**Kick-off: folding quadcopter drone for crop spraying, 10 litres**

Small farms and spraying contractors need to treat wet, steep or terraced plots that a tractor can't enter. One person drives there in a van, unfolds the drone, fills it, flies short sorties and rinses it afterwards.

**Goals and limits**
- Carries 10 litres of spray liquid and flies for 0.12 h (about 7 minutes) from a full tank.
- Full thrust is at least 1.8 times the take-off weight, for gusts and for recovery near the crop.
- Take-off mass is at most 30 kg, with batteries and liquid.
- Four nozzles on a boom, the outermost at least 1.6 m apart. They deliver at least 2 l/min together.
- Stows, boom included, in a space 900 x 900 mm and 600 mm high. Folding, unfolding and battery changes need no tools.
- With a full tank, it survives a landing at three times its weight, taken on one side.
- The boom takes 20 N at its tip, up or down, when somebody leans on it.
- Works outdoors in rain and spray drift. Farm chemicals, some with oily solvents, reach every outside surface.

**What it must fit**
- The supply is 44.4 V. Customers already own the packs and chargers: 22.2 V, 16 Ah, 15 C packs of 75 x 58 x 190 mm and 1.9 kg each.
- Nozzle bodies are the trade's standard clip-on type for a 20 mm round boom.

**Volume and cost**
- 2,000 a year.
- We aim for a factory cost of 2,500 euros, with one set of packs. Tooling has to pay for itself at this volume.

Processes and suppliers are open. Please show what decides each main choice, and say plainly which targets still need a test.

# The design

## What 10 litres asks of the frame

I budget 14.8 kg empty, so 24.8 kg at take-off. An aluminium frame may add 1 to 2 kg, so I size for about 26 kg, or 256 N.

- Hover: 64 N per rotor.
- Full thrust: 133 N per rotor, 650 mm from the centre.
- Landing: 3 x 256 = 768 N on one skid, or 384 N per leg.
- Boom: 20 N at 697 mm from its root pivot, or 14 N·m.

## Rotors that fold along their own arms

Large rotors save battery, but must stow. The motors stand on a 1,300 mm diagonal, so neighbouring axes are 919 mm apart. Rotors 736 mm across leave 183 mm between discs.

| Choice | Taken | Weighed against it | What settles it |
|---|---|---|---|
| Rotor | 736 mm | 600 mm | Ideal hover power is 501 W each, against 615 W |
| | | 850 mm | Similar blades ask 2.35 x 850 / 736 = 2.7 N·m in hover; the motor is rated for 2.6 |
| Arm lock | Threaded sleeve | Over-centre latch | The sleeve closes all round; a latch pulls on one side and wears into play |
| Arm tubes | Aluminium | Carbon | Carbon saves about 0.35 kg on four arms, but costs more |
| Centre | Two plates and clamp rings | One large casting | Plates need no die |
| Packs | On the tank | On the roof | On the roof they block access to the electronics |
| Tank | Rotomoulded | Blow-moulded | A cheaper mould suits 2,000 a year |

The cost aim decides the tubes: 0.35 kg is little over 1 % of take-off mass. Fixed-pitch blades of glass-filled nylon follow the same aim.

## Drive: what the rotor asks and what the motor gives

I estimate 2.35 N·m at 2,650 rpm for 64 N. That is 652 W at the shaft against the ideal 501 W, a believable ratio. Thrust and torque grow with speed squared.

| | Needed | Available |
|---|---|---|
| Hover torque | 2.35 N·m | 2.6 N·m rated |
| Torque at 3,828 rpm | 4.9 N·m | 5.24 N·m peak |
| Motor current | 54 A | 80 A controller, 60 A plug |
| Total current | 219 A | 240 A (16 Ah x 15 C) |

A 100 rpm/V outrunner drives the propeller directly, so there is no reducer. Its 12 mm shaft runs in two 6901 bearings. The lower one takes the thrust; a wave spring under the upper one preloads both. Each blade swings about 98° either way, enough to lie back along the arm.

## The arm and its hinge

The inner tube is 40 x 1.5 mm, the outer 35 x 1.5 mm. The inner tube has a 9 mm drain hole underneath, 173 mm from the centre. There 133 N x 477 mm = 63 N·m, over 1,683 mm³ gives 38 MPa. Tripled at the hole's edge it is about 115 MPa, against some 275 MPa yield for 6061.

The hinge sees 133 N x 339 mm = 45 N·m. Two 7075 knuckles butt face to face, and a die-cast sleeve pulls them together on an M40 x 1.5 thread. Across the 38 mm faces that is about 1.2 kN, spread over 8 mm of thread. An O-ring brakes the sleeve and keeps spray out. The arm folds 130° onto a flat stop.

Power and signal leads run inside the tubes. The knuckles' 19 x 14 mm passage lets the 15.5 x 8.1 mm plug through, so a complete drive can be replaced.

## Centre frame, tank and legs as one stack

Two 2.5 mm plates stand 50 mm apart on eight clamp rings, two per arm, 44 mm apart. Distribution board and flight controller lie between them, under a hatch in the upper plate. The moulded shell sheds rain and carries no flight load. Spray can still enter round the leg sockets, so the flight controller, power module and receiver are bought sealed. Not in the model yet are a membrane that lets the controller's barometer feel the outside air, lacquer on the distribution board and grease on its contacts; all must be added before release.

The tank hangs between four legs splayed 20°. Its top forms a tray for two packs in series, which slide out rearward once their couplings and two straps are open.

Legs are 18 x 1.5 mm tube. At the socket's mouth, 384 N x 124 mm = 48 N·m; over 296 mm³ that is 161 MPa. 6061 would hold with a factor of 1.7, but only 1.1 on the ridge reckoned below. I take 7075, about 500 MPa, because a bent leg also skews tank and boom. Skids are of the same tube. With the load spread over the foam, they see up to 384 N x 97.5 mm / 296 mm³ = 126 MPa between the legs. A ridge under the foam's outer end makes that 384 N x 165 mm / 296 mm³ = 214 MPa. Moments about the farther leg then give the nearer one 384 N x (295 - 97.5) / 130 = 583 N, or 244 MPa. At the skid's screw hole, whose edge lies 31° off the neutral axis, 3 x 214 MPa x sin 31° makes 331 MPa. Both hold. A 1 mm wall in 6061 would save about 70 g, but the ridge would put 295 MPa on it, above yield.

## Boom and liquid

The nozzle clips fix the boom at 20 mm. A 1 mm wall gives 20 N x 659 mm / 270 mm³ = 49 MPa at the first screw hole, or about 150 MPa at its edge. The root folds forward, so drag in forward flight presses it on its stop. A thumb screw pins each hinge straight and stays in its thread while the boom folds.

Liquid runs from the sump through a hand cock, a flow meter and a 5 l/min diaphragm pump to four 0.6 l/min tips. An umbrella valve in the filler cap lets air in and keeps liquid in.

## Making 2,000 a year

| Pieces | Material | Process and its demand |
|---|---|---|
| Centre plates, hub tops; pump bracket | 6061; 5052 | Laser-cut: flat parts |
| Arm and boom tubes; legs and skids | 6061; 7075 | Sawn drawn tube: cross holes and chamfers only |
| Arm clamps, boom clevises | 6061 | Sawn extrusion: one constant section |
| Arm knuckles | 7075 | Turned, then milled |
| Hub bases, boom bars, motor bells, stator hubs | 6061 | Milled or turned |
| Motor shafts | 420 stainless | Turned, hardened, ground |
| Motor mounts and caps, sleeves, sockets, tank clamps, boom joints | A380 | Die-cast: draft, machined bores |
| Canopy, lower shell | PBT | Injection moulded: even walls, draft |
| Blades, skid tees, antenna clamp | PA6-GF30 | Injection moulded |
| Lamp lenses; tank caps | Clear PA12; PP | Injection moulded; cap threads cut afterwards |
| Tank | HDPE | Rotomoulded: 3 mm wall, generous radii |
| Battery plate, controller deck | Phenolic laminate | Routed |
| Arm collars; cap gaskets | FKM | Moulded; die-cut |
| Distribution board; skid pads | FR4; foam | Heavy-copper circuit board; cut from foam tube |

Stators, magnet rings, bearings, controllers, pump, nozzles, hoses, packs and fasteners are bought.

Oily solvents attack ASA, PC, EPDM and silicone. PBT shells, clear nylon lenses and FKM collars stand them better. The grommets, vent valve and sleeve O-rings are FKM too, and the antenna and status lamp are ordered in PBT and clear nylon. Two parts still lie open to the solvents: the main leads' silicone, which needs polyolefin heat-shrink outside the shell, and the receiver's ABS case, which should be nylon. The denser shells add about 0.12 kg. PBT also shrinks by nearly 2 %, ASA by some 0.5 %: on shells 361 mm long that is about 5 mm, which the moulds must allow for. They are cut only after a soak test in farm chemicals.

## Leads near the compass

Compass and satellite antenna stand on an inner arm. The main plus and minus leads run together down the opposite side, so that their fields largely cancel. Pump leads are tied behind a rear leg, clear of the packs.

## Assembly and service

1. Build clamps, board and deck on the lower plate; add lower shell and leg sockets.
2. Slide in the inner tubes, pinch the clamps and fit the upper plate.
3. Join knuckles, outer tubes and sleeves, then fit the finished drives.
4. Fit the legs on one side, set the tank on its clamps, then fit the other legs.
5. Plug in the leads through the hatch and close the canopy.
6. Add skids, boom and hoses. Check motor direction before fitting propellers.

Four screws free the canopy. A drive unplugs at the board and the flight controller.

## Check against the brief

| Target | Verdict |
|---|---|
| 10 litres | Met: about 10.7 litres to the filler neck |
| 0.12 h | To be tested: 80 % of 16 Ah at 70 A gives 11 minutes |
| Thrust 1.8 x weight | To be tested: 532 / 256 = 2.1 |
| 30 kg | Met by estimate: 25 to 27 kg |
| Nozzle span 1.6 m | Met: 1.81 m |
| 2 l/min | To be tested: the tips pass 2.4 l/min at 0.3 MPa, if the pump holds that pressure |
| Stowed size | Met: about 0.7 x 0.7 m, 495 mm high; hose loops have room |
| No tools | Met: sleeves, thumb screws and straps |
| Hard landing | To be tested: legs (244 MPa) and skids (331 MPa) hold even with a ridge under a pad's end, but the plate round the sockets isn't proven. Two legs put 2 x 384 N x 137 mm = 105 N·m into it; alone, its full 280 mm length would see 361 MPa, above yield. What the arm clamps and tank take off it must be worked out, and the plate thickened if that is too little |
| Boom, 20 N | To be tested: the tube (150 MPa at its first screw hole) and the clevis ears (80 MPa) hold, but the cast hinge pieces aren't proven: the stress in their ears has to be reckoned first |
| 44.4 V, packs, nozzle clips | Met: two 22.2 V packs in series, together 150 mm wide on a 182 mm plate; 20 mm boom. The buyer must still name the packs' connectors |
| Rain and chemicals | Not met: oily solvents still attack the main leads' silicone and the receiver's ABS case. To be tested: PBT, clear nylon and FKM stand oily solvents better, but only a soak shows whether they, the TPU hoses, the TPE plugs, the packs' PVC and the foam last. Rain too: the shell has no gasket at its seam and is open round the leg sockets, and the distribution board still lacks its lacquer and grease |
| 2,500 euros | Not costed; aluminium tube, flat plates and the rotomoulded tank serve it. Nor is it shown that tooling pays for itself: quotes are needed for all parts, and for the tools: those of 17 die-cast or injection-moulded pieces, the moulds of the tank and arm collars, and two extrusion dies |

Still open:
- A forward knock of about 30 N at the boom's tip bends the root thumb screw, and the boom folds. Either the screw gets thicker or sits farther from the pivot, or the buyer agrees to a boom that gives way; I have no answer yet.

## Shorts, spills and loose arms

- The motor supply has no fuse, since a blown one would drop the craft. But a short drops it too and can set the packs alight: their link needs a slow fuse that carries the packs' full 240 A and can break their short-circuit current. This need is missed. The packs' maker must state that current, and the fuse needs a holder and a coupling at each end, so that it stays with the drone when the packs are changed.
- With an open outlet, a hose that comes off would pour chemicals over the operator. An angle cock at the outlet shuts the tank ahead of every hose. It turns the flow rearward as a plain elbow would, so the line needs no more room.
- A folded arm could swing out and hit someone. A 2.4 m hook-and-loop strap must be packed with each drone, to go round all four and come off before they unfold.

The model that follows has no such fuse yet, no heat-shrink on its main leads, no nylon case for its receiver and no strap for its folded arms. All four hold up its release, as do the missing membrane, lacquer and grease.

design.py (build123d, millimetres) builds the pieces and their assembly, and ends with product, the parts list, where each made piece names the folder of its shop programs. Its other words: bodies: what moves as one, the first standing still; joins: how the copies of a body hold; joints: a tree, each at 0 in the pose drawn; stops: copies that meet at the end of a range; couples: gears, screws, belts and cables; cables: drawn only; order: each copy with the way it comes from, and how far; show: about six seconds of the product at work; carries: the load of its use; yearly: how many are made in a year; spec: the ratings, loads, sizes and flows of such a product; drives: what moves each axis; tools: tool points with their payload; balances: it walks, flies, swims or balances. Part 1 of 4:

FILE: design.py
"""Folding 10-litre spray quadcopter with a four-nozzle boom. The nose points to -y, the boom lies along x, the arms lie on the diagonals."""

import functools
import math
from collections import defaultdict, namedtuple

from build123d import *


# ---- Airframe
ROTOR_R = 650  # half the motor diagonal
ARM_Z = 420  # arm axes and shell seam above the floor
ARM_ANGLES = (-45, 45, 135, 225)
COARSE = {3: 0.5, 4: 0.7, 5: 0.8}  # ISO 261 pitches
CLEARANCE = {3: 3.4, 4: 4.5, 5: 5.5}  # ISO 273 medium holes
SLIDE_PLAY, LEAD_IN = 0.2, 0.5  # of a drawn tube in its open clamp, and the chamfer that starts it

# ---- Shells (z from the seam)
SHELL_PLAN = ((0, -187, 30), (42, -173, 100), (92, -136, 60), (139, -89, 14), (129, 0, 400), (137, 91, 14), (92, 136, 60), (48, 168, 80), (0, 177, 100))  # x, y, corner radius
SHELL_FLAT = 228 / math.sqrt(2)  # the flats where the arms leave
SHELL_WALL, SHELL_DRAFT, SHELL_DEPTH, SHELL_EDGE = 2.2, 2.5, 37, 5
LIP_T, LIP_H, LIP_PLAY = 1, 3, 0.2
ROOF = (  # y, ridge z, then x and z of the crease, of the step's top and of its foot, and z at the eaves
    (-195, 14, 100, 5, 142, 0, 147, -2, -3),
    (-160, 34, 96, 24, 141, 18, 146, 16, 15),
    (-125, 49, 89, 40, 139, 31, 144, 28, 27),
    (-90, 62, 82, 52, 135, 35, 140, 31, 29),
    (-45, 71, 74, 62, 127, 38, 131, 33, 29),
    (0, 75, 67, 66, 117, 43, 122, 36, 30),
    (45, 75, 61, 66, 108, 47, 114, 38, 30),
    (90, 68, 56, 60, 100, 47, 107, 38, 29),
    (135, 53, 50, 47, 93, 38, 100, 32, 23),
    (185, 26, 45, 22, 86, 15, 93, 11, 3))
EAVES_X, EAVES_BLEND, EAVES_STATIONS = 160, 5, 64
POSTS = [(x, y) for x in (-34, 34) for y in (-152, 152)]  # canopy screws
POST_TOP, POST_BORE, BOSS_D = 14, 8, 8
SHELL_SCREWS = [(x, y) for x in (-112, 112) for y in (-28, 28)]
GROMMETS = ((98, 0), (74, 10), (0, 126))  # plus lead, minus lead, pump and lamp
GROMMET_HOLE, GROMMET_BORE, GROMMET_D = 18, 8, 23
COLLAR_D, COLLAR_NECK, COLLAR_T = 52, 44, 3

# ---- Centre frame
PLATE_T, PLATE_INSET, PLATE_END = 2.5, 5.5, 140
HATCH_W, HATCH_L, HATCH_R = 116, 140, 45
LOWER_WINDOWS = ((0, 0, 120, 56), (0, 64, 48, 22), (0, -64, 48, 22))  # x, y, width, length
UPPER_WINDOWS = ((0, 104, 70, 40), (0, -104, 70, 40), (92, 0, 36, 52), (-92, 0, 36, 52))
CLAMP_H, CLAMP_T, CLAMP_WALL, CLAMP_SCREW_X, LAND_W = 50, 25, 2, 16, 9
CLAMP_RADII = (97, 141)
LUG_SCREW_X, LUG_END, LUG_H, SLIT_W, KEY_HOLE = 24, 28, 12, 2, 5
LUG_SIDES = (-1, 1, -1, 1)  # each arm's lugs face away from its leg
BOARD_W, BOARD_L, BOARD_CORNER, BOARD_T, BOARD_LIFT = 110, 122, 22, 2, 8
BOARD_SCREWS = [(x, y) for x in (-20, 20) for y in (-42, 42)]
ARM_SOCKET_R, SMALL_SOCKET_Y, MAIN_PAD_X, MAIN_PAD_HOLE = 54, 54, 46, 6
XT60, XT30 = (15.5, 8.1, 7.2, 4.3, 14), (10.2, 5.2, 5, 1.6, 10)  # length, width, pitch, pin, height
DECK_W, DECK_L, DECK_LIFT = 52, 96, 22
BOARD_Z = -CLAMP_H / 2 + BOARD_LIFT
DECK_Z = BOARD_Z + BOARD_T + DECK_LIFT

# ---- Arms (r from the middle; the knuckles' z from the hinge)
INNER_D, OUTER_D, ARM_WALL = 40, 35, 1.5
INNER_START, OUTER_END = 78, 600
HINGE_R, PIN_OFFSET, PIN_D, PIN_L, FOLD = 311, 13, 5, 18, 130
NOSE_D, EAR_W, EAR_REACH, TONGUE_T, RELIEF_X, FORK_DEPTH, TONGUE_DEPTH = 38, 4.5, 5, 10, 5, 9, 13.5
WAY_W, WAY_L, WAY_OFFSET = 14, 19, -3.5  # a cable way that passes an XT60 plug
LOCK_THREAD, LOCK_PITCH, LOCK_FROM, LOCK_TO = 40, 1.5, 13.5, 21.5  # M40 x 1.5
SEAL_BORE, SEAL_CORD, SEAL_SEAT = 37, 2, 2.5  # an FKM O-ring in the thread's relief brakes the sleeve and keeps spray out
BEAD_D, BEAD_FROM, BEAD_TO, FLANGE_TO = 45, 24.5, 28, 17
INNER_PLUG_TO, OUTER_PLUG_TO, GLUE_GAP = 70, 78, 0.3
INNER_SCREW_ROWS, OUTER_SCREW_Z, KNUCKLE_SCREW_HOLE = (45, 62), 70, 3.2
INNER_SCREW_ANGLES, OUTER_SCREW_ANGLES = (0, 90, 180, 270), (90, 270)
SLEEVE_D, SLEEVE_L, SLEEVE_GAP, SLEEVE_TAPER, FLUTES, FLUTE_D, FLUTE_DEPTH = 46, 48, 0.5, 12, 16, 5.5, 1.3
SLEEVE_TRAVEL = OUTER_SCREW_Z - 3 - (SLEEVE_L - BEAD_FROM + SLEEVE_GAP)
ANTENNA_R, ANTENNA_D, ANTENNA_H, ANTENNA_Z, SADDLE_W, SADDLE_SCREW_Y, ANTENNA_TIE_R = 222, 48, 11, 33, 11, 26, 186
DRAIN_R, DRAIN_D = 173, 9  # under each inner tube; it passes the antenna's plug, and a grommet narrows it

# ---- Drives (about the rotor's axis; z from the arm's axis)
POD_D, POD_DEPTH, POD_WALL, LENS_H, LENS_WALL = 90, 22, 2.5, 4, 2
NECK_W, NECK_X, SOCKET_END, SOCKET_WALL = 40, 49.5, 87, 2.3
POD_SCREWS = [(x, y) for x in (-58, -80) for y in (-21.5, 21.5)]
POD_EAR_H, CAP_EAR_H, SPLIT_GAP = 8, 13, 0.8
PEG_X, PEG_HOLE = -69, 5  # a peg in the mount's bed stands in a hole of the tube and sets the rotor upright
CROWN_H, CROWN_FOOT, CROWN_NOTCH, VENTS, VENT_W, VENT_SKEW = 8, 2.5, 10, 40, 2, 40
LENS_SCREW_R, LENS_DRAIN, PHASE_Y = 38.5, 2.5, 33.6
ESC_D, ESC_H, ESC_SCREW_R, ESC_BOSS_H = 68, 14, 30.5, 4.5
SPIGOT_D, HUB_SCREW_R = 30, 19
STATOR_D, STATOR_BORE, STATOR_Z, STATOR_H, SLOTS, MAGNETS = 81, 50, 11, 20, 36, 40
SHAFT_D, BEARING_D, BEARING_W, LOWER_BEARING_Z, UPPER_BEARING_Z = 12, 24, 6, 3, 29  # bearings 6901
PRELOAD_H, RETAINER_T = 1.6, 2
YOKE_FROM, YOKE_TO, YOKE_BORE = 9, 34, 86
BELL_UNDER, BELL_TOP, BELL_SEAT, PILOT_D, VENT_FLOOR, VENT_R = 36, 42, 13, 16, 35, 39.5
PROP_SCREW_R = 11.5  # propeller seat, 4 x M3 on 23
PIVOT_X, HUB_END_R, HUB_T, HUB_BOSS_H, HUB_TOP_T = 40, 12, 5, 13, 3
STOP_X, STOP_Y, STOP_D = 24.5, 6, 5
ROOT_T, ROOT_R, BUSH_D, SHIM_T, WAVE_GAP = 8, 12, 8, 1, 0.8
BUSH_L = ROOT_T + 2 * SHIM_T + WAVE_GAP
# Each rotor, 736 across, lifts 64 N at 2,650 rpm for 2.35 N m, and 133 N at 3,828 rpm for 4.9 N m: twice the take-off weight in all.
BLADE = (  # from the pivot, leading edge, trailing edge, thickness, edge land, pitch angle, camber in per cent of the chord
    (16, 12, -12, 7.8, 7, 0, 0), (32, 13, -26, 6, 2.6, 10, 1.5), (52, 15, -41, 4.7, 1, 16, 4), (74, 16, -46, 4.4, 0.9, 19, 5.5), (105, 16, -43, 4.2, 0.9, 17, 6),
    (150, 15, -37, 3.7, 0.9, 14.5, 6), (200, 13, -31, 3.1, 0.9, 12.5, 6), (260, 11, -23, 2.4, 0.9, 10.5, 6), (304, 9, -18, 1.9, 0.9, 9, 5.5), (328, 0, -16, 1.6, 0.9, 8, 5))
AEROFOIL = ((0, 0, 0), (0.1, 0.68, 0.44), (0.32, 1, 0.96), (0.66, 0.68, 0.81), (1, 0, 0))  # share of the chord, of the thickness and of the camber
BLADE_CONE, BLADE_STATIONS = 1, 27  # the blades rise outward, so that their pull takes bending off the root
# The root is cored from above, where lift compresses it; the underside, in tension, is one unbroken floor
ROOT_FLOOR, ROOT_RIM, ROOT_RIB, ROOT_EYE_R, ROOT_WEB_X = 4.1, 3, 2.6, 6.8, 13
ROOT_POCKETS = (((15.5, 1.3), (46, 1.3), (30, 8.5), (15.5, 9)), ((15.5, -9), (46, -5), (46, -1.3), (15.5, -1.3)), ((21, -11), (33, -15.5), (43, -8)))
BLADE_Z = BELL_TOP + HUB_BOSS_H + SHIM_T + ROOT_T / 2
BLADE_SWING = 180 - math.degrees(math.atan2(STOP_Y, PIVOT_X - STOP_X) + math.asin((ROOT_R + STOP_D / 2) / math.hypot(STOP_Y, PIVOT_X - STOP_X)))
HUB_ANGLES = (32, 123, 30, 140)
BLADE_ANGLES = ((-9, 1), (-6, -11), (13, 4), (3, 0))
CLOCKWISE = (True, False, True, False)

# ---- Landing gear (along a leg, from the lower plate down)
LEG_D, LEG_WALL, LEG_Y, LEG_TOP_X, SPLAY = 18, 1.5, 65, 118, 20
SOCKET_D, SOCKET_L, SOCKET_FLOOR, SOCKET_SCREW_AT, SOCKET_RIB, FLANGE_T = 25, 38, 7, 27, 15.5, 5.5
SOCKET_FLANGE = (-22, 11, 18)  # inward, outward, half width
SOCKET_SCREWS = ((-17, -10), (-17, 10), (-1, -14.3), (-1, 14.3))
SKID_L, FOAM_D, FOAM_WALL, FOAM_L, FOAM_FROM = 480, 32, 7.25, 135, 95
TEE_WALL, TEE_L, TEE_H, TEE_SCREW, TEE_BOSS_H = 3, 40, 42, 14.5, 7
TANK_CLAMP_L, TAB_W, TAB_T, TAB_REACH, TAB_SCREW = 20, 16, 6, 44, 36
BAR_T, BAR_W, EYE_D, BAR_GAP, BAR_Z, BAR_PINCH, BAR_LUG, CLEVIS_SCREW_Y = 8, 11, 24, 28, 170, 15.5, 19.5, 5.5
TIES, TIE_ROOM = (62, 110), 3.6  # the pump's leads are tied to the left rear leg
FRAME_Z = ARM_Z - CLAMP_H / 2 - PLATE_T
LEG_RUN = (FRAME_Z - FOAM_D / 2) / math.cos(math.radians(SPLAY))
LEG_L = LEG_RUN - SOCKET_FLOOR - LEG_D / 2

# ---- Tank (z from the floor): 10.7 litres up to the filler neck, for a load of 10
TANK_WALL, TANK_EDGE, TANK_BLEND, TANK_PARTING, LEDGE_Z, TRAY_Z, TRAY_W = 3, 12, 6, 232, 256, 262, 186
TANK_ROWS = ((150, 120, -148, 130, 30), (182, 146, -157, 140, 38), (TANK_PARTING, 148, -159, 142, 39), (277, 145, -156, 139, 38))  # z, half width, front, rear, corner
SUMP_ROWS = ((96, 86, -124, 30, 22), (200, 128, -150, 44, 30))
SPOUT_ROWS = ((160, 46, -138, -120, 4), (224, 51, -274, -120, 27), (TANK_PARTING, 52, -276, -120, 27), (300, 49, -272, -120, 26))
SPOUT_FOOT = -145  # where the spout's back runs out into the roof
POCKET_X, POCKET_W = 121, 38
FILLER_Y, FILLER_Z, FILLER_LEAN, FILLER_D, FILLER_BORE = -231, 277, 18, 60, 44
OUTLET_Y, OUTLET_D, OUTLET_BORE = -70, 36, 22
NECK_H, NECK_PITCH, NECK_FLANGE, NECK_SPIGOT = 19, 2, 2.5, 6  # welded-in necks
CAP_WALL, CAP_THREAD, GASKET_T, GASKET_SQUEEZE, INSERT_DEPTH = 2.5, 14, 2, 0.4, 9
BATTERY_SCREWS = [(x, y) for x in (-83, 83) for y in (-85, 95)]  # beside the packs, which slide out between them
SPARE_INSERTS = ((-115, 30), (115, 30))
TRAY_PLATE_W, TRAY_PLATE_L, SPACER_H, WASHER_T = 182, 224, 3, 1.6
FLOAT_HOLE = 7  # wide holes take up the scatter of the tank's shrinkage
PACK_W, PACK_L, PACK_H, PACK_Y, STRAP_W, STRAP_T, STRAP_Y = 75, 190, 58, 5, 20, 1.5, 55
PACK_Z = TRAY_Z + SPACER_H + PLATE_T
PUMP_X, PUMP_Y, PUMP_D, PUMP_L, PUMP_W, BRACKET_T = -15, 42, 52, 123, 76, 2
BRACKET_SCREWS = [(x, y) for x in (-58, 28) for y in (56, 102)]
PUMP_SCREWS = [(PUMP_X + x, y) for x in (-16, 16) for y in (56, 102)]

# ---- Boom (along it, from the root pivot)
BOOM_X, BOOM_Z, BOOM_RISE = 222, 179, 5
BOOM_D, BOOM_WALL, BOOM_L, BOOM_START, BOOM_COLLAR, BOOM_PLUG, BOOM_SCREW = 20, 1, 330, 21, 8, 28, 17
CLEVIS_W, CLEVIS_REACH, CLEVIS_EAR, HEEL, BOOM_TONGUE, BOOM_WASHER = 24, 13.5, 7, 9, 12, 1.2
TONGUE_CORE_W, TONGUE_CORE_H, TONGUE_CORE_END = 10, 6, -3
BED_X, BED_PLAY, GROOVE_X = 8, 0.3, 5.5  # the clevis's lands begin beside the washers
LAP_OFFSET, LAP_R, LAP_T, LAP_WASHER = 17.5, 7, 6.9, 0.8
ROOT_LOCK_X, THUMB_L, THUMB_TURNS, THUMB_HOLE, WAVE_T = 9.5, 12, 9, 4.1, 0.5  # a thumb screw's end pins each boom hinge straight
BOOM_HINGE = BOOM_START + BOOM_L + BOOM_COLLAR
NOZZLE_AT = (159, 685)
PORT_Z, PORT_REACH, NOZZLE_STEM, FITTING_L = -24, 35, 72, 11


# ---------------------------------------------------------------- Features
Hole = namedtuple("Hole", "at along d depth thread ream", defaults=(0, False))  # thread: its tapped depth
UP, DOWN = (0, 0, 1), (0, 0, -1)
CUT = Mode.SUBTRACT


def sin(a):
    return math.sin(math.radians(a))


def cos(a):
    return math.cos(math.radians(a))


def tan(a):
    return math.tan(math.radians(a))


def polar(r, a, *z):
    return (r * cos(a), r * sin(a), *z)


def rod(d, a, b, d2=None):
    """A round bar from a to b; a cone if it ends at d2."""
    way = Vector(b) - Vector(a)
    foot = Plane(a, z_dir=way)
    return Solid.make_cone(d / 2, d2 / 2, way.length, foot) if d2 not in (None, d) else Solid.make_cylinder(d / 2, way.length, foot)


def boss(d, x, y, z0, z1, draft=0):
    """An upright pin, d across at z0, that narrows toward z1 by the draft."""
    return rod(d, (x, y, z0), (x, y, z1), d - 2 * abs(z1 - z0) * tan(draft))


def slab(x0, x1, y0, y1, z0, z1):
    return Solid.make_box(x1 - x0, y1 - y0, z1 - z0, Plane((x0, y0, z0)))


def turned(points):
    """The solid that a list of (r, z) sweeps about Z."""
    return Solid.revolve(Face(Wire.make_polygon([(r, 0, z) for r, z in points])), 360, Axis.Z)


def tube(d, bore, z0, z1):
    return turned([(bore / 2, z0), (d / 2, z0), (d / 2, z1), (bore / 2, z1)])


def rounded(corners, inset=0, z=0):
    """The outline through (x, y, radius), anticlockwise, moved in by inset."""
    edges, ends = [], []
    for a, b, c in zip(corners[-1:] + corners, corners, corners[1:] + corners[:1]):
        u, v = Vector(b[0] - a[0], b[1] - a[1]).normalized(), Vector(c[0] - b[0], c[1] - b[1]).normalized()
        turn = math.atan2(u.cross(v).Z, u.dot(v))
        inward = Vector(-u.Y - v.Y, u.X + v.X).normalized()
        point = Vector(b[0], b[1], z) + inward * (inset / math.cos(turn / 2))
        r = max(b[2] - inset * math.copysign(1, turn), 0.3) if b[2] else 0
        reach = r * math.tan(abs(turn) / 2)
        ends.append((point - u * reach, point + inward * math.copysign(r / math.cos(turn / 2) - r, turn), point + v * reach))
    for (start, middle, end), following in zip(ends, ends[1:] + ends[:1]):
        if (end - start).length > 1e-6:
            edges.append(Edge.make_three_point_arc(start, middle, end))
        edges.append(Edge.make_line(end, following[0]))
    return Wire(edges)


def oblong(x0, x1, y0, y1, r):
    return [(x0, y0, r), (x1, y0, r), (x1, y1, r), (x0, y1, r)]


def drafted(corners, z0, z1, draft=0, inset=0):
    """A prism on a rounded outline that narrows from z0 toward z1 by the draft."""
    if not draft:
        return Solid.extrude(Face(rounded(corners, inset, z0)), (0, 0, z1 - z0))
    return Solid.make_loft([rounded(corners, inset, z0), rounded(corners, inset + abs(z1 - z0) * tan(draft), z1)], ruled=True)


def drill(holes):
    """Drills, reams and taps the piece in hand."""
    for hole in holes:
        r, core = hole.d / 2, (hole.d - COARSE[hole.d] if hole.thread else hole.d) / 2
        side = [(r, 0), (r, hole.thread), (core, hole.thread)] if 0 < hole.thread < hole.depth else [(r, 0)]
        last = side[-1][0]
        add(Plane(hole.at, z_dir=hole.along) * turned([(0, 0), *side, (last, hole.depth), (0, hole.depth + last * tan(31))]), mode=CUT)


def plain_holes(d, spots, z0, z1):
    add([boss(d, x, y, z0, z1) for x, y in spots], mode=CUT)


# ---------------------------------------------------------------- Shells
SHELL_OUTLINE = [*SHELL_PLAN, *((-x, y, r) for x, y, r in SHELL_PLAN[-2:0:-1])]


def leg_frame(side, y=0):
    """At the top of a leg, z up along it, x outward; side 1 is the right."""
    return Pos(side * LEG_TOP_X, y, FRAME_Z) * Rot(0, 0, 90 - 90 * side) * Rot(0, -SPLAY, 0)


def eaves_blend(roof, inset):
    """What the blend between roof and wall takes off the canopy's right half."""
    def on_roof(p):
        return max((q for q, _ in roof.find_intersection_points(Axis(p, UP))), key=lambda q: q.Z)

    rim, reach, profiles = rounded(SHELL_OUTLINE, inset), EAVES_BLEND - inset / 2, []
    for k in range(EAVES_STATIONS + 1):
        along = 0.52 * k / EAVES_STATIONS  # from just before the nose to just past the tail
        inward = Vector(UP).cross(rim % along)
        corner = on_roof(rim @ along + inward * on_roof(rim @ along).Z * tan(SHELL_DRAFT))
        low, top = corner - Vector(0, 0, reach) - inward * 0.6, on_roof(corner + inward * reach) + (0, 0, 0.4)
        arc = Edge.make_three_point_arc(low, corner + (inward - Vector(UP)) * 0.22 * reach, top)
        profiles.append(Wire([arc, *Wire.make_polygon([top, corner + (0, 0, 12), corner - inward * 5, low], close=False).edges()]))
    return Solid.make_loft(profiles) & slab(0, 200, -200, 200, 0, 90)


@functools.cache
def canopy_body(inset):
    """The canopy as a solid, so far inside its skin."""
    sections = []
    for k, (y, ridge, *rest) in enumerate(ROOF):
        before, after = ROOF[max(k - 1, 0)], ROOF[min(k + 1, len(ROOF) - 1)]
        drop = inset * math.hypot(1, (after[1] - before[1]) / (after[0] - before[0]))
        side = [(rest[0], rest[1] - drop), (rest[2] - inset / 2, rest[3] - drop * 0.9), (rest[4] - inset / 2, rest[5] - drop * 1.05), (EAVES_X, rest[6] - drop)]
        points = [(0, ridge - drop), *side, (EAVES_X, -30), (-EAVES_X, -30), *((-x, z) for x, z in side[::-1])]
        sections.append(Wire.make_polygon([(x, y, z) for x, z in points]))
    roof = Solid.make_loft(sections)
    blend = eaves_blend(roof, inset)
    return (roof & drafted(SHELL_OUTLINE, 0, 90, SHELL_DRAFT, inset)) - (blend + blend.mirror(Plane.YZ))


def arm_openings():
    return [Rot(0, 0, a) * rod(COLLAR_NECK, (SHELL_FLAT - 10, 0, 0), (SHELL_FLAT + 5, 0, 0)) for a in ARM_ANGLES]


def make_canopy():
    with BuildPart() as room:
        add(canopy_body(SHELL_WALL))
        add([boss(BOSS_D, x, y, POST_TOP, 60, -0.7) for x, y in POSTS], mode=CUT)
        add([boss(4, x, y, POST_TOP, 30 if y < 0 else 37, 0.25) for x, y in POSTS])  # seats of the M3 inserts
    with BuildPart() as canopy:
        add(canopy_body(0))
        add(room.part, mode=CUT)
        add(drafted(SHELL_OUTLINE, 0, LIP_H + LIP_PLAY, SHELL_DRAFT, SHELL_WALL - LIP_T - LIP_PLAY), mode=CUT)
        add(arm_openings(), mode=CUT)
    return canopy.part


@functools.cache
def tub_body(inset):
    """The lower shell as a solid, so far inside its skin."""
    with BuildPart() as tub:
        add(drafted(SHELL_OUTLINE, 0, inset - SHELL_DEPTH, SHELL_DRAFT, inset))
        fillet(tub.faces().sort_by(Axis.Z)[0].edges(), SHELL_EDGE - inset)
    return tub.part


def tub_wells():
    """x, y and top of each hollow post."""
    return [*((x, y, POST_TOP) for x, y in POSTS), *((x, y, FRAME_Z - ARM_Z) for x, y in SHELL_SCREWS)]


def tub_hollows():
    return [boss(POST_BORE, x, y, top - SHELL_WALL, -SHELL_DEPTH - 1, -1) for x, y, top in tub_wells()]


def tub_windows():
    """Ways for the leg sockets and grommets."""
    inward, outward, half = SOCKET_FLANGE
    flange = drafted(oblong(LEG_TOP_X + inward - 1.5, LEG_TOP_X + outward + 3.5, -half - 1.5, half + 1.5, 4), -SHELL_DEPTH - 1, FRAME_Z - ARM_Z, 3)
    barrel = drafted(oblong(LEG_TOP_X, LEG_TOP_X + 30, -SOCKET_D / 2 - 4, SOCKET_D / 2 + 4, 2), -SHELL_DEPTH - 1, FRAME_Z - ARM_Z, 15)
    ways = [Rot(0, 0, a) * Pos(0, y, 0) * way for a in (0, 180) for y in (-LEG_Y, LEG_Y) for way in (flange, barrel)]
    return ways + [boss(GROMMET_HOLE, x, y, -SHELL_DEPTH - 1, SHELL_WALL - SHELL_DEPTH + 1) for x, y in GROMMETS]


def make_lower_shell():
    with BuildPart() as lip:
        add(drafted(SHELL_OUTLINE, 0, LIP_H, SHELL_DRAFT, SHELL_WALL - LIP_T))
        add(drafted(SHELL_OUTLINE, 0, LIP_H, -0.5, SHELL_WALL), mode=CUT)
    with BuildPart() as shell:
        add(tub_body(0))
        add(tub_body(SHELL_WALL), mode=CUT)
        add(lip.part)
        add([boss(POST_BORE + 2 * SHELL_WALL - 0.6, x, y, top, 1 - SHELL_DEPTH, -1) for x, y, top in tub_wells()])
        add(tub_hollows(), mode=CUT)
        add([boss(CLEARANCE[3], x, y, top - SHELL_WALL, top) for x, y, top in tub_wells()], mode=CUT)
        add(tub_windows(), mode=CUT)
        add(arm_openings(), mode=CUT)
    return shell.part


COLLAR_GROOVE = SHELL_WALL + 1


def make_arm_collar():
    bore, neck = INNER_D / 2, COLLAR_NECK / 2
    with BuildPart() as collar:
        add(turned([(bore, COLLAR_T), (bore, -COLLAR_GROOVE - 2), (neck, -COLLAR_GROOVE - 2), (neck + 1, -COLLAR_GROOVE), (neck, -COLLAR_GROOVE),
                    (neck, 0), (COLLAR_D / 2, 0), (COLLAR_D / 2, COLLAR_T)]))
        fillet(collar.edges().filter_by(GeomType.CIRCLE).group_by(Axis.Z)[-1].sort_by(SortBy.RADIUS)[-1], 2)
    return collar.part


# ---------------------------------------------------------------- Centre frame
def clamp_screws():
    return [tuple(Vector(r, y).rotate(Axis.Z, a))[:2] for a in ARM_ANGLES for r in CLAMP_RADII for y in (-CLAMP_SCREW_X, CLAMP_SCREW_X)]


TUBE_PINS = [polar(CLAMP_RADII[0], a) for a in ARM_ANGLES]  # a screw's end stands in a hole of each tube: it sets the hinge upright and keeps the arm in


def lug_screws():
    return [tuple(Vector(r, side * LUG_SCREW_X).rotate(Axis.Z, a))[:2] for a, side in zip(ARM_ANGLES, LUG_SIDES) for r in CLAMP_RADII]


def socket_screws():
    return [(side * (LEG_TOP_X + x), leg + y) for side in (1, -1) for leg in (-LEG_Y, LEG_Y) for x, y in SOCKET_SCREWS]


def frame_plate(windows):
    """What both centre plates share."""
    with BuildPart() as plate:
        with BuildSketch() as outline:
            add(Face(rounded(SHELL_OUTLINE, PLATE_INSET)))
            Rectangle(400, 2 * PLATE_END, mode=Mode.INTERSECT)
            fillet([v for v in outline.vertices() if abs(abs(v.Y) - PLATE_END) < 0.01], 6)
            for x, y, w, length in windows:
                with Locations((x, y)):
                    RectangleRounded(w, length, 10, mode=CUT)
        extrude(amount=PLATE_T)
        plain_holes(CLEARANCE[4], clamp_screws(), 0, PLATE_T)
    return plate.part


def make_lower_plate():
    with BuildPart() as plate:
        add(frame_plate(LOWER_WINDOWS))
        plain_holes(CLEARANCE[3], socket_screws() + SHELL_SCREWS + BOARD_SCREWS, 0, PLATE_T)
        plain_holes(GROMMET_HOLE, GROMMETS, 0, PLATE_T)
    return plate.part


def make_upper_plate():
    with BuildPart() as plate:
        add(frame_plate(UPPER_WINDOWS))
        with BuildSketch():
            RectangleRounded(HATCH_W, HATCH_L, HATCH_R)
        extrude(amount=PLATE_T, mode=CUT)
        plain_holes(CLEARANCE[4], TUBE_PINS, 0, PLATE_T)
        plain_holes(KEY_HOLE, lug_screws(), 0, PLATE_T)  # a key reaches the arm clamps' pinch screws
    return plate.part


def make_controller_deck():
    with BuildPart() as deck:
        with BuildSketch():
            RectangleRounded(DECK_W, DECK_L, 6)
        extrude(amount=PLATE_T)
        plain_holes(CLEARANCE[3], BOARD_SCREWS, 0, PLATE_T)
    return deck.part


BOARD_OUTLINE = [(sx * x, sy * y, 0) for sx, sy, flip in ((1, -1, 1), (1, 1, -1), (-1, 1, 1), (-1, -1, -1))
                 for x, y in ((BOARD_W / 2 - BOARD_CORNER, BOARD_L / 2), (BOARD_W / 2, BOARD_L / 2 - BOARD_CORNER))[::flip]]


def make_distribution_board():
    with BuildPart() as board:
        add(drafted(BOARD_OUTLINE, 0, BOARD_T))
        plain_holes(3.2, BOARD_SCREWS, 0, BOARD_T)
        plain_holes(MAIN_PAD_HOLE, [(-MAIN_PAD_X, 0), (MAIN_PAD_X, 0)], 0, BOARD_T)
        for (_, _, pitch, pin, _), r, angles in ((XT60, ARM_SOCKET_R, ARM_ANGLES), (XT30, SMALL_SOCKET_Y, (90, 270))):
            plain_holes(pin + 0.2, [tuple(Vector(r, y).rotate(Axis.Z, a))[:2] for a in angles for y in (-pitch / 2, pitch / 2)], 0, BOARD_T)
    return board.part


ARM_CLAMP_HOLES = [*(Hole((x, y * CLAMP_H / 2, CLAMP_T / 2), (0, -y, 0), 4, 9.7, 8.6) for x in (-CLAMP_SCREW_X, CLAMP_SCREW_X) for y in (1, -1)),
                   Hole((LUG_SCREW_X, LUG_H, CLAMP_T / 2), (0, -1, 0), CLEARANCE[3], LUG_H - 0.5), Hole((LUG_SCREW_X, 0, CLAMP_T / 2), (0, -1, 0), 3, LUG_H + 2, LUG_H + 2),
                   Hole((0, CLAMP_H / 2, CLAMP_T / 2), (0, -1, 0), 4, 8, 8)]


def clamp_section():
    """The extrusion: a ring with five lands for the plates and a lug for the pinch screw."""
    with BuildSketch() as section:
        Circle(INNER_D / 2 + CLAMP_WALL)
        with Locations((-CLAMP_SCREW_X, 0), (CLAMP_SCREW_X, 0)):
            RectangleRounded(LAND_W, CLAMP_H, 1)
        with Locations((0, CLAMP_H / 4)):
            RectangleRounded(LAND_W, CLAMP_H / 2, 1)
        with Locations((LUG_END / 2, 0)):
            RectangleRounded(LUG_END, 2 * LUG_H, 1)
        fillet([v for v in section.vertices() if abs(abs(v.X) - CLAMP_SCREW_X + LAND_W / 2) < 0.01 and abs(v.Y) < INNER_D / 2], 1.5)
        fillet([v for v in section.vertices() if abs(v.X - CLAMP_SCREW_X - LAND_W / 2) < 0.01 and abs(abs(v.Y) - LUG_H) < 0.01], 0.6)
        fillet([v for v in section.vertices() if abs(abs(v.X) - LAND_W / 2) < 0.01 and v.Y < INNER_D / 2 + CLAMP_WALL], 1)
        Circle((INNER_D + SLIDE_PLAY) / 2, mode=CUT)
    return section.sketch


def make_arm_clamp():
    with BuildPart() as clamp:
        extrude(clamp_section(), CLAMP_T, UP)
        add(slab(0, LUG_END, -SLIT_W / 2, SLIT_W / 2, 0, CLAMP_T), mode=CUT)
        drill(ARM_CLAMP_HOLES)
    return clamp.part


# ---------------------------------------------------------------- Arms
INNER_L = HINGE_R - BEAD_TO - INNER_START
OUTER_L = OUTER_END - HINGE_R - FLANGE_TO


def radial(d, z, angles, size, depth, thread=0):
    return [Hole(polar(d / 2, a, z), polar(-1, a, 0), size, depth, thread) for a in angles]


INNER_TUBE_HOLES = [*(hole for z in INNER_SCREW_ROWS for hole in radial(INNER_D, z - BEAD_TO, INNER_SCREW_ANGLES, KNUCKLE_SCREW_HOLE, 4)),
                    *radial(INNER_D, HINGE_R - BEAD_TO - DRAIN_R, [90], DRAIN_D, 4), *radial(INNER_D, HINGE_R - BEAD_TO - CLAMP_RADII[0], [270], 4.1, 4)]
OUTER_TUBE_HOLES = [*radial(OUTER_D, OUTER_SCREW_Z - FLANGE_TO, OUTER_SCREW_ANGLES, KNUCKLE_SCREW_HOLE, 4),
                    *radial(OUTER_D, ROTOR_R + PEG_X - HINGE_R - FLANGE_TO, OUTER_SCREW_ANGLES, PEG_HOLE, 4)]


def cut_tube(d, wall, length, holes=(), lead_in=()):
    """lead_in: the heights of the ends that are chamfered."""
    with BuildPart() as piece:
        with BuildSketch():
            Circle(d / 2)
            Circle(d / 2 - wall, mode=CUT)
        extrude(amount=length)
        for z in lead_in:
            chamfer(piece.edges().filter_by_position(Axis.Z, z - 0.01, z + 0.01).sort_by(SortBy.LENGTH)[-1], LEAD_IN)
        drill(holes)
    return piece.part


def make_inner_arm_tube():
    return cut_tube(INNER_D, ARM_WALL, INNER_L, INNER_TUBE_HOLES, [INNER_L])


def make_outer_arm_tube():
    return cut_tube(OUTER_D, ARM_WALL, OUTER_L, OUTER_TUBE_HOLES)


INNER_PLUG_R, OUTER_PLUG_R = ((d - GLUE_GAP) / 2 - ARM_WALL for d in (INNER_D, OUTER_D))
LOCK_ROOT = SEAL_BORE / 2
# Turned outlines, (r, z) from the ears back to the plug's end
INNER_KNUCKLE_NOSE = [(NOSE_D / 2, EAR_REACH), (NOSE_D / 2, -LOCK_FROM), (LOCK_THREAD / 2, -LOCK_FROM - 1), (LOCK_THREAD / 2, -LOCK_TO), (LOCK_ROOT, -LOCK_TO),
                      (LOCK_ROOT, -BEAD_FROM), (BEAD_D / 2 - 0.5, -BEAD_FROM), (BEAD_D / 2, -BEAD_FROM - 0.5), (BEAD_D / 2, 1 - BEAD_TO)]
INNER_KNUCKLE_PLUG = [(BEAD_D / 2, 1 - BEAD_TO), (BEAD_D / 2 - 1, -BEAD_TO), (INNER_PLUG_R, -BEAD_TO), (INNER_PLUG_R, 1 - INNER_PLUG_TO), (INNER_PLUG_R - 0.6, -INNER_PLUG_TO)]
OUTER_KNUCKLE_NOSE = [(NOSE_D / 2, EAR_REACH), (NOSE_D / 2, 1 - FLANGE_TO)]
OUTER_KNUCKLE_PLUG = [(NOSE_D / 2, 1 - FLANGE_TO), (NOSE_D / 2, -FLANGE_TO), (OUTER_PLUG_R, -FLANGE_TO), (OUTER_PLUG_R, 1 - OUTER_PLUG_TO), (OUTER_PLUG_R - 0.6, -OUTER_PLUG_TO)]
INNER_HOLLOW, OUTER_HOLLOW, HOLLOW_FLOOR = 30, 25, TONGUE_DEPTH + 3
FORK = ((TONGUE_T / 2 + 0.1, PIN_L / 2), (-PIN_L / 2, -TONGUE_T / 2 - 0.1))
TONGUE = ((-TONGUE_T / 2, TONGUE_T / 2),)
INNER_KNUCKLE_HOLES = [*(hole for z in INNER_SCREW_ROWS for hole in radial(2 * INNER_PLUG_R, -z, INNER_SCREW_ANGLES, 3, 7, 5)),
                       Hole((PIN_OFFSET, PIN_L / 2, 0), (0, -1, 0), PIN_D, PIN_L + 2, ream=True)]
OUTER_KNUCKLE_HOLES = [*radial(2 * OUTER_PLUG_R, -OUTER_SCREW_Z, OUTER_SCREW_ANGLES, 3, 7, 5), Hole((PIN_OFFSET, TONGUE_T / 2, 0), (0, -1, 0), PIN_D + 0.1, TONGUE_T + 2, ream=True)]


def knuckle_face(ears, butt=True):
    """What stands of a knuckle's end: its ears, and at the level of the butt face all that lies behind the relief."""
    with BuildSketch() as face:
        for y0, y1 in ears:
            with Locations(((PIN_OFFSET - EAR_W if not butt else 0) + NOSE_D / 2, (y0 + y1) / 2)):
                Rectangle(NOSE_D, y1 - y0)
        if butt:
            with Locations((RELIEF_X - NOSE_D, 0)):
                Rectangle(2 * NOSE_D, 2 * NOSE_D)
            fillet([v for v in face.vertices() if abs(v.X - RELIEF_X) < 0.01 and abs(v.Y) < NOSE_D / 2], 1.6)
    return face.sketch


def knuckle(outline, hollow, ears, depth, holes):
    end = outline[-1][1]
    with BuildPart() as stands:
        extrude(Pos(0, 0, -depth) * knuckle_face(ears), depth, UP)
        extrude(knuckle_face(ears, butt=False), EAR_REACH, UP)
        add(slab(-NOSE_D, NOSE_D, -NOSE_D, NOSE_D, end, -depth))
    with BuildPart() as piece:
        add(turned([(0, EAR_REACH), *outline, (hollow / 2, end), (hollow / 2, -HOLLOW_FLOOR), (0, -HOLLOW_FLOOR)]))
        add(stands.part, mode=Mode.INTERSECT)
        with BuildSketch():
            with Locations((WAY_OFFSET, 0)):
                SlotOverall(WAY_L, WAY_W, rotation=90)
        extrude(amount=-HOLLOW_FLOOR - 1, mode=CUT)
        drill(holes)
    return piece.part


STOP_TILT, STOP_DROP = FOLD - 90, NOSE_D / 2 - PIN_OFFSET  # the flat between the fork's ears on which the tongue's flank lands when the arm is folded


def make_inner_knuckle():
    with BuildPart() as piece:
        add(knuckle(INNER_KNUCKLE_NOSE + INNER_KNUCKLE_PLUG[1:], INNER_HOLLOW, FORK, FORK_DEPTH, INNER_KNUCKLE_HOLES))
        add(Pos(PIN_OFFSET, 0, 0) * Rot(0, STOP_TILT, 0) * slab(0, 20, -FORK[0][0], FORK[0][0], -STOP_DROP, 0), mode=CUT)
    return piece.part


def make_outer_knuckle():
    return knuckle(OUTER_KNUCKLE_NOSE[:1] + OUTER_KNUCKLE_PLUG[1:], OUTER_HOLLOW, TONGUE, TONGUE_DEPTH, OUTER_KNUCKLE_HOLES)


SLEEVE_THREAD_L, SLEEVE_RELIEF, SLEEVE_SHOULDER, SLEEVE_BORE = BEAD_FROM - LOCK_FROM, 2.5, BEAD_FROM - SLEEVE_GAP + FLANGE_TO, NOSE_D + 0.2


def make_lock_sleeve(blank=False):
    r, seat, neck, major = SLEEVE_D / 2, SLEEVE_BORE / 2, OUTER_D / 2, LOCK_THREAD / 2
    relief = [(seat, SLEEVE_THREAD_L + SLEEVE_RELIEF), (major + 0.1, SLEEVE_THREAD_L + SLEEVE_RELIEF), (major + 0.1, SLEEVE_THREAD_L), (major, SLEEVE_THREAD_L)]
    mouth = [(major, SEAL_SEAT), (major + 0.1, SEAL_SEAT), (major + 0.1, LEAD_IN), (major + 0.1 + LEAD_IN, 0)]
    inside = [(seat - 0.8, SLEEVE_SHOULDER), (seat, 0)] if blank else [(seat, SLEEVE_SHOULDER), *relief, *mouth]
    with BuildPart() as sleeve:
        add(turned([(r, 0), (r - 0.5, SLEEVE_L - SLEEVE_TAPER), (neck + 2.2, SLEEVE_L), (neck + 0.2, SLEEVE_L), (neck + 0.3, SLEEVE_SHOULDER), *inside]))
        with PolarLocations(0, FLUTES):
            centre = r - FLUTE_DEPTH + FLUTE_D / 2
            add(rod(FLUTE_D, (centre, 0, 4), (centre - 0.6, 0, SLEEVE_L), FLUTE_D + 1), mode=CUT)
    return sleeve.part


def saddle(post):
    """Half a clamp ring for the inner tube, which runs along x."""
    seam, r = SPLIT_GAP / 2, INNER_D / 2
    with BuildPart() as half:
        add(rod(INNER_D + 5, (-SADDLE_W, 0, 0), (SADDLE_W, 0, 0)))
        add(drafted(oblong(-SADDLE_W / 2, SADDLE_W / 2, -r - 12, r + 12, 0), seam, r + 4, 1), mode=Mode.INTERSECT)
        add(drafted(oblong(-SADDLE_W / 2 + 0.5, SADDLE_W / 2 - 0.5, -SADDLE_SCREW_Y - 4.5, SADDLE_SCREW_Y + 4.5, 4), seam, seam + 4, 1))
        if post:
            add(boss(18, 0, 0, r - 2.5, ANTENNA_Z, 2))
            add(boss(13.4, 0, 0, r - 3, ANTENNA_Z - 2.5, 2), mode=CUT)
        add(rod(INNER_D, (-20, 0, 0), (20, 0, 0)), mode=CUT)
        plain_holes(CLEARANCE[3], [(0, -SADDLE_SCREW_Y), (0, SADDLE_SCREW_Y)], 0, 6)
    return half.part


def make_antenna_saddle():
    return saddle(post=True)


def make_antenna_cap():
    return saddle(post=False)


# ---------------------------------------------------------------- Drives
POD_R = POD_D / 2
LENS_SCREWS = [polar(LENS_SCREW_R, a) for a in (45, 135, 225, 315)]
HUB_SCREWS = [polar(HUB_SCREW_R, a) for a in (45, 135, 225, 315)]
PROP_SCREWS = [polar(PROP_SCREW_R, a) for a in (45, 135, 225, 315)]
ESC_SCREWS = [polar(ESC_SCREW_R, a) for a in (30, 150, 270)]
NECK = oblong(-NECK_X, -30, -NECK_W / 2, NECK_W / 2, 4)
LEAD_Z, LEAD_HOLE = -9, 12  # where the arm's leads enter the pod
MOUNT_HOLES = [*(Hole((x, y, -POD_DEPTH), UP, 3, 9, 7) for x, y in LENS_SCREWS), *(Hole((x, y, POD_EAR_H), DOWN, CLEARANCE[3], POD_EAR_H + 1) for x, y in POD_SCREWS),
               *(Hole((x, y, ESC_BOSS_H), DOWN, 3, 9, 9) for x, y in ESC_SCREWS)]
CAP_HOLES = [Hole((x, y, SPLIT_GAP), UP, 3, CAP_EAR_H + 2, CAP_EAR_H + 2) for x, y in POD_SCREWS]


def tube_socket(seam, ear_height, inner_end):
    """Half of the clamp round the outer tube, above the seam."""
    y = POD_SCREWS[1][1]
    with BuildPart() as half:
        add(rod(OUTER_D + 2 * SOCKET_WALL, (-SOCKET_END - 1, 0, 0), (inner_end + 1, 0, 0)))
        add(drafted(oblong(-SOCKET_END, inner_end, -30, 30, 0), seam, 25, 1.2), mode=Mode.INTERSECT)
        add(drafted(oblong(POD_SCREWS[2][0], POD_SCREWS[0][0], -y - 2, y + 2, 0), seam, seam + 3, 2))
        add([boss(8, sx, sy, seam, ear_height, 2) for sx, sy in POD_SCREWS])
        add([drafted(oblong(sx - 3, sx + 3, min(sy, sy / 2), max(sy, sy / 2), 0), seam, ear_height, 2) for sx, sy in POD_SCREWS])
    return half.part


def vent(radius, z0, z1, draft=0):
    """One slanted vent, from its round inner end outward."""
    return Pos(radius, 0, 0) * Rot(0, 0, VENT_SKEW) * drafted(oblong(-VENT_W / 2, 12, -VENT_W / 2, VENT_W / 2, VENT_W / 2 - 0.01), z0, z1, draft)


def tube_bed():
    """The room that the outer tube takes in the mount."""
    return rod(OUTER_D, (-SOCKET_END - 30, 0, 0), (-NECK_X + 1, 0, 0)) & drafted(oblong(-SOCKET_END - 32, -NECK_X, -30, 30, 0), 0, 20, 1.2)


def lead_seat():
    return rod(LEAD_HOLE, (-NECK_X - 1, 0, LEAD_Z), (-NECK_X + 5, 0, LEAD_Z))


def make_motor_mount(blank=False):
    with BuildPart() as crown:
        add(turned([(POD_R - 3, 0), (POD_R, 0), (POD_R - 0.1, CROWN_FOOT), (POD_R - 0.7, CROWN_H), (POD_R - 2.6, CROWN_H)]))
        add([Rot(0, 0, a) * vent(POD_R - 5, CROWN_FOOT, CROWN_H + 1, -3) for a in range(0, 360, 360 // VENTS) if 5 < a < 145 or 205 < a < 345], mode=CUT)
        add(drafted(oblong(POD_R - 6, POD_R + 2, -CROWN_NOTCH / 2, CROWN_NOTCH / 2, 0), CROWN_FOOT, CROWN_H + 1, -3), mode=CUT)
    with BuildPart() as room:
        add(boss(POD_D - 2 * POD_WALL - 0.8, 0, 0, -POD_DEPTH, -POD_WALL, 2))
        add(drafted(NECK, -POD_DEPTH, -POD_WALL, 2, POD_WALL + 0.3))
        add([boss(7, x, y, -POD_DEPTH, -POD_WALL, -1.5) for x, y in LENS_SCREWS], mode=CUT)
        add([Rot(0, 0, a) * drafted(oblong(LENS_SCREW_R, POD_R, -3, 3, 0), -POD_DEPTH, -POD_WALL, -1.5) for a in (45, 135, 225, 315)], mode=CUT)
    with BuildPart() as mount:
        add(boss(POD_D, 0, 0, 0, -POD_DEPTH, 1.2))
        add(drafted(NECK, 0, -POD_DEPTH, 1.2))
        add(room.part, mode=CUT)
        add(crown.part)
        add([drafted(oblong(POD_R - 2, POD_R, -4, 4, 0), 0, z, 0.5) for z in (2.4, -2.4)])  # land for the gate
        add(tube_socket(0, POD_EAR_H, -POD_R - 1.2))
        add(drafted(oblong(-NECK_X + 1, -POD_R + 2, -14, 14, 0), 0, CROWN_H, 2))
        add(drafted(oblong(-NECK_X + 1, -POD_R + 5, -NECK_W / 2 + 1, NECK_W / 2 - 1, 0), 0, 2.5, 2) - boss(POD_D - 3, 0, 0, 0, 3))
        add(tube_bed(), mode=CUT)
        add(boss(PEG_HOLE - 0.1, PEG_X, 0, OUTER_D / 2 + 0.5, OUTER_D / 2 - ARM_WALL - 1, 1))
        # The leads' seat is open toward the lens, so the controller is laid in with its plug on
        add([lead_seat(), drafted(oblong(-NECK_X - 1, -NECK_X + 5, -LEAD_HOLE / 2, LEAD_HOLE / 2, 0), LEAD_Z, -POD_DEPTH - 1, -1.5)], mode=CUT)
        plain_holes(SPIGOT_D, [(0, 0)], -POD_WALL, 0)
        add([boss(7, x, y, 0, ESC_BOSS_H, 2) for x, y in ESC_SCREWS])
        plain_holes(CLEARANCE[4], HUB_SCREWS, -POD_WALL, 0)
        plain_holes(LEAD_HOLE, [(0, PHASE_Y)], -POD_WALL, 0)
        if not blank:
            drill(MOUNT_HOLES)
    return mount.part


def make_mount_cap(blank=False):
    with BuildPart() as cap:
        add(tube_socket(SPLIT_GAP, CAP_EAR_H, -NECK_X - 0.5))
        add(rod(OUTER_D, (-SOCKET_END - 2, 0, 0), (0, 0, 0)), mode=CUT)
        if not blank:
            drill(CAP_HOLES)
    return cap.part


def make_lamp_lens():
    """Its rim at z = 0, against the mount."""
    shrunk = POD_DEPTH * tan(1.2)
    with BuildPart() as lens:
        add(boss(POD_D - 2 * shrunk, 0, 0, 0, -LENS_H, 8))
        add(drafted(NECK, 0, -LENS_H, 8, shrunk))
        fillet(lens.faces().sort_by(Axis.Z)[0].edges(), LENS_WALL)
        with BuildPart(mode=CUT):
            add(boss(POD_D - 2 * shrunk - 2 * LENS_WALL, 0, 0, 0, LENS_WALL - LENS_H, 8))
            add(drafted(NECK, 0, LENS_WALL - LENS_H, 8, shrunk + LENS_WALL))
            add([boss(9, x, y, 0, -LENS_H, -3) for x, y in LENS_SCREWS], mode=CUT)
        tongue = oblong(shrunk - NECK_X, shrunk + LENS_WALL - NECK_X, -LEAD_HOLE / 2 - 0.2, LEAD_HOLE / 2 + 0.2, 0)  # closes the leads' seat
        add(drafted(tongue, 0, POD_DEPTH + LEAD_Z - 3.5, 1.5) - Pos(0, 0, POD_DEPTH) * lead_seat())
        plain_holes(CLEARANCE[3], LENS_SCREWS, 0, -LENS_H)
        plain_holes(LENS_DRAIN, [(0, 0)], 0, -LENS_H)
    return lens.part


HUB_TOP, SPIGOT_H = UPPER_BEARING_Z + BEARING_W, 2
STATOR_SEAT = (STATOR_BORE - 0.05) / 2
STATOR_HUB_SIDE = [(SPIGOT_D / 2 - 0.5, HUB_TOP), (SPIGOT_D / 2, HUB_TOP - 0.5), (SPIGOT_D / 2, STATOR_Z + STATOR_H), (STATOR_SEAT - 0.5, STATOR_Z + STATOR_H),
                   (STATOR_SEAT, STATOR_Z + STATOR_H - 0.5), (STATOR_SEAT, STATOR_Z), (STATOR_BORE / 2 + 1.5, STATOR_Z), (STATOR_BORE / 2 + 1.5, 0)]
STATOR_HUB_FOOT = [(SPIGOT_D / 2 - 0.55, -SPIGOT_H), (SPIGOT_D / 2 - 0.1, 0.5 - SPIGOT_H), (SPIGOT_D / 2 - 0.1, 0), (STATOR_BORE / 2 + 1.5, 0)]
# The lower bearing is pressed in (M7) and takes the thrust; the upper one slides (H7) on a wave spring, which preloads both the way the thrust acts
SEAT_R, SLIDE_R, SHOULDER_R, SPRING_Z = (BEARING_D - 0.01) / 2, (BEARING_D + 0.01) / 2, BEARING_D / 2 - 1.5, UPPER_BEARING_Z - PRELOAD_H
UPPER_SEAT = [(SLIDE_R + 0.4, HUB_TOP), (SLIDE_R, HUB_TOP - 0.4), (SLIDE_R, SPRING_Z), (SHOULDER_R, SPRING_Z)]

LOWER_SEAT = [(SEAT_R + 0.4, -SPIGOT_H), (SEAT_R, 0.4 - SPIGOT_H), (SEAT_R, LOWER_BEARING_Z + BEARING_W), (SHOULDER_R, LOWER_BEARING_Z + BEARING_W)]
STATOR_HUB_HOLES = [*(Hole((x, y, 0), UP, 4, 12, 9) for x, y in HUB_SCREWS), *(Hole(polar(HUB_SCREW_R + 0.6, a, 0), UP, 7.5, STATOR_Z + STATOR_H + 1) for a in (0, 90, 180, 270))]


def make_stator_hub():
    with BuildPart() as hub:
        add(turned(STATOR_HUB_SIDE + STATOR_HUB_FOOT[-2::-1] + LOWER_SEAT + UPPER_SEAT[::-1]))
        drill(STATOR_HUB_HOLES)
    return hub.part


BELL_SPIGOT = (YOKE_BORE - 0.05) / 2
BELL_CROWN = [(18, BELL_TOP), (POD_R - 3.5, BELL_TOP - 2.5), (POD_R, BELL_UNDER), (POD_R, YOKE_TO)]
BELL_SKIRT = [(BELL_SPIGOT - 0.4, YOKE_TO - 2.5), (BELL_SPIGOT, YOKE_TO - 2.1), (BELL_SPIGOT, YOKE_TO), (POD_R, YOKE_TO)]
BELL_INSIDE = [(STATOR_D / 2, YOKE_TO - 2.5), (STATOR_D / 2, BELL_UNDER), (BELL_SEAT / 2, BELL_UNDER), (BELL_SEAT / 2, BELL_TOP)]


def make_motor_bell():
    with BuildPart() as bell:
        add(turned(BELL_CROWN + BELL_SKIRT[-2::-1] + BELL_INSIDE))
        with PolarLocations(0, VENTS):
            add(vent(VENT_R, VENT_FLOOR, BELL_TOP), mode=CUT)
        plain_holes(3, PROP_SCREWS, BELL_UNDER, BELL_TOP)
    return bell.part


# The shaft slides through the inner rings and ends short of them, so the retainer clamps rings, spacer and shim against the bell
SHAFT_END, SHAFT_PRESS, PILOT_H = LOWER_BEARING_Z + 0.6, 0.04, 3
SPACER_Z = LOWER_BEARING_Z + BEARING_W
JOURNAL_R = (SHAFT_D - 0.01) / 2  # g5
SHAFT_SIDE = [(JOURNAL_R - 0.5, SHAFT_END), (JOURNAL_R, SHAFT_END + 0.5), (JOURNAL_R, BELL_UNDER), (BELL_SEAT / 2 - 0.2, BELL_UNDER), ((BELL_SEAT + SHAFT_PRESS) / 2, BELL_UNDER + 0.6),
              ((BELL_SEAT + SHAFT_PRESS) / 2, BELL_TOP), (PILOT_D / 2 - 0.03, BELL_TOP), (PILOT_D / 2 - 0.03, BELL_TOP + PILOT_H)]
SHAFT_HOLE = Hole((0, 0, SHAFT_END), UP, 5, 15, 11)


def make_motor_shaft():
    with BuildPart() as shaft:
        add(turned([(0, SHAFT_END), *SHAFT_SIDE, (0, BELL_TOP + PILOT_H)]))
        drill([SHAFT_HOLE])
    return shaft.part


PIVOTS = ((-PIVOT_X, 0), (PIVOT_X, 0))
HUB_PLAN, HUB_SLOT = (32, 20), (16, 10, 7)
STOP_TOP = HUB_BOSS_H + BUSH_L - 0.2


def hub_outline(middle, waist):
    with BuildSketch() as outline:
        Rectangle(2 * PIVOT_X, waist)
        Circle(middle / 2)
        with Locations(*PIVOTS):
            Circle(HUB_END_R)
        fillet([v for v in outline.vertices() if abs(abs(v.Y) - waist / 2) < 0.01], 6)
    return outline.sketch


def hub_stops():
    """The walls that end the blades' swing."""
    with BuildSketch() as stops:
        with Locations((-STOP_X, 0), (STOP_X, 0)):
            SlotCenterToCenter(2 * STOP_Y, STOP_D, rotation=90)
    return stops.sketch


def hub_boss():
    """The raised ends of the hub base, with the feet of the stops."""
    foot, half = STOP_X - STOP_D / 2, STOP_Y + STOP_D / 2
    with BuildSketch() as outline:
        with Locations(*PIVOTS):
            Circle(HUB_END_R)
        with Locations(((foot + PIVOT_X) / 2, 0), (-(foot + PIVOT_X) / 2, 0)):
            RectangleRounded(PIVOT_X - foot, 2 * half, STOP_D / 2)
        fillet([v for v in outline.vertices() if abs(abs(v.Y) - half) < 0.01 and abs(v.X) > STOP_X + 1], 2.6)
    return outline.sketch


def make_hub_base():
    with BuildPart() as base:
        extrude(hub_outline(*HUB_PLAN), HUB_T, UP)
        extrude(hub_boss(), HUB_BOSS_H, UP)
        extrude(hub_stops(), STOP_TOP, UP)
        with BuildSketch():
            with Locations((-HUB_SLOT[0], 0), (HUB_SLOT[0], 0)):
                SlotOverall(*HUB_SLOT[1:])
        extrude(amount=HUB_T, mode=CUT)
        plain_holes(PILOT_D, [(0, 0)], 0, HUB_T)
        plain_holes(CLEARANCE[3], PROP_SCREWS, 0, HUB_T)
        plain_holes(5, PIVOTS, 0, HUB_BOSS_H)
    return base.part


def make_hub_top():
    with BuildPart() as top:
        with BuildSketch():
            add(hub_outline(21, 16))
            with Locations((-15, 0), (15, 0)):
                SlotOverall(16, 6, mode=CUT)
            Circle(2.5, mode=CUT)
        extrude(amount=HUB_TOP_T)
        plain_holes(5.3, PIVOTS, 0, HUB_TOP_T)
    return top.part


def blade_stations():
    """Stations at even steps, on curves through the given ones that never overshoot them."""
    rates = [[(v - u) / (b[0] - a[0]) for u, v in zip(a, b)] for a, b in zip(BLADE, BLADE[1:])]
    slopes = [rates[0], *([2 * p * q / (p + q) if p * q > 0 else 0 for p, q in zip(a, b)] for a, b in zip(rates, rates[1:])), rates[-1]]
    rows = []
    for i in range(BLADE_STATIONS):
        x = BLADE[0][0] + (BLADE[-1][0] - BLADE[0][0]) * i / (BLADE_STATIONS - 1)
        k = max(j for j in range(len(rates)) if BLADE[j][0] <= x)
        h = BLADE[k + 1][0] - BLADE[k][0]
        t = (x - BLADE[k][0]) / h
        rows.append([(1 + 2 * t) * (1 - t) ** 2 * a + t * (1 - t) ** 2 * h * p + t * t * (3 - 2 * t) * b + t * t * (t - 1) * h * q for a, b, p, q in zip(BLADE[k], BLADE[k + 1], slopes[k], slopes[k + 1])])
    return rows


def mean_line(row, hand):
    """The cambered middle of one station, from its leading to its trailing edge; hand 1 turns anticlockwise."""
    x, lead, trail, _, _, pitch, camber = row
    rise, arch = (x - BLADE[0][0]) * tan(BLADE_CONE), camber / 100 * (lead - trail) / cos(pitch) ** 2
    return [Vector(x, hand * y, rise + y * tan(pitch) + share * arch) for y, share in ((lead + (trail - lead) * f, share) for f, _, share in AEROFOIL)]


def root_cores(hand):
    """The steel of the root's pockets: a horseshoe round the eye, and three wedges that run out along the neck."""
    r, low, high = ROOT_R - ROOT_RIM, -ROOT_T / 2, ROOT_T
    horseshoe = drafted([(-r, -r, r - 0.1), (ROOT_WEB_X, -r, 1.5), (ROOT_WEB_X, r, 1.5), (-r, r, r - 0.1)], low, high, -0.6)
    eye = boss(2 * ROOT_EYE_R, 0, 0, low, high, 0.6) + drafted(oblong(0, ROOT_WEB_X + 2, -ROOT_RIB / 2, ROOT_RIB / 2, 0), low, high, 0.6)
    return horseshoe - eye + [drafted([(x, hand * y, 1) for x, y in pocket][::hand], low, high, -0.6) for pocket in ROOT_POCKETS]
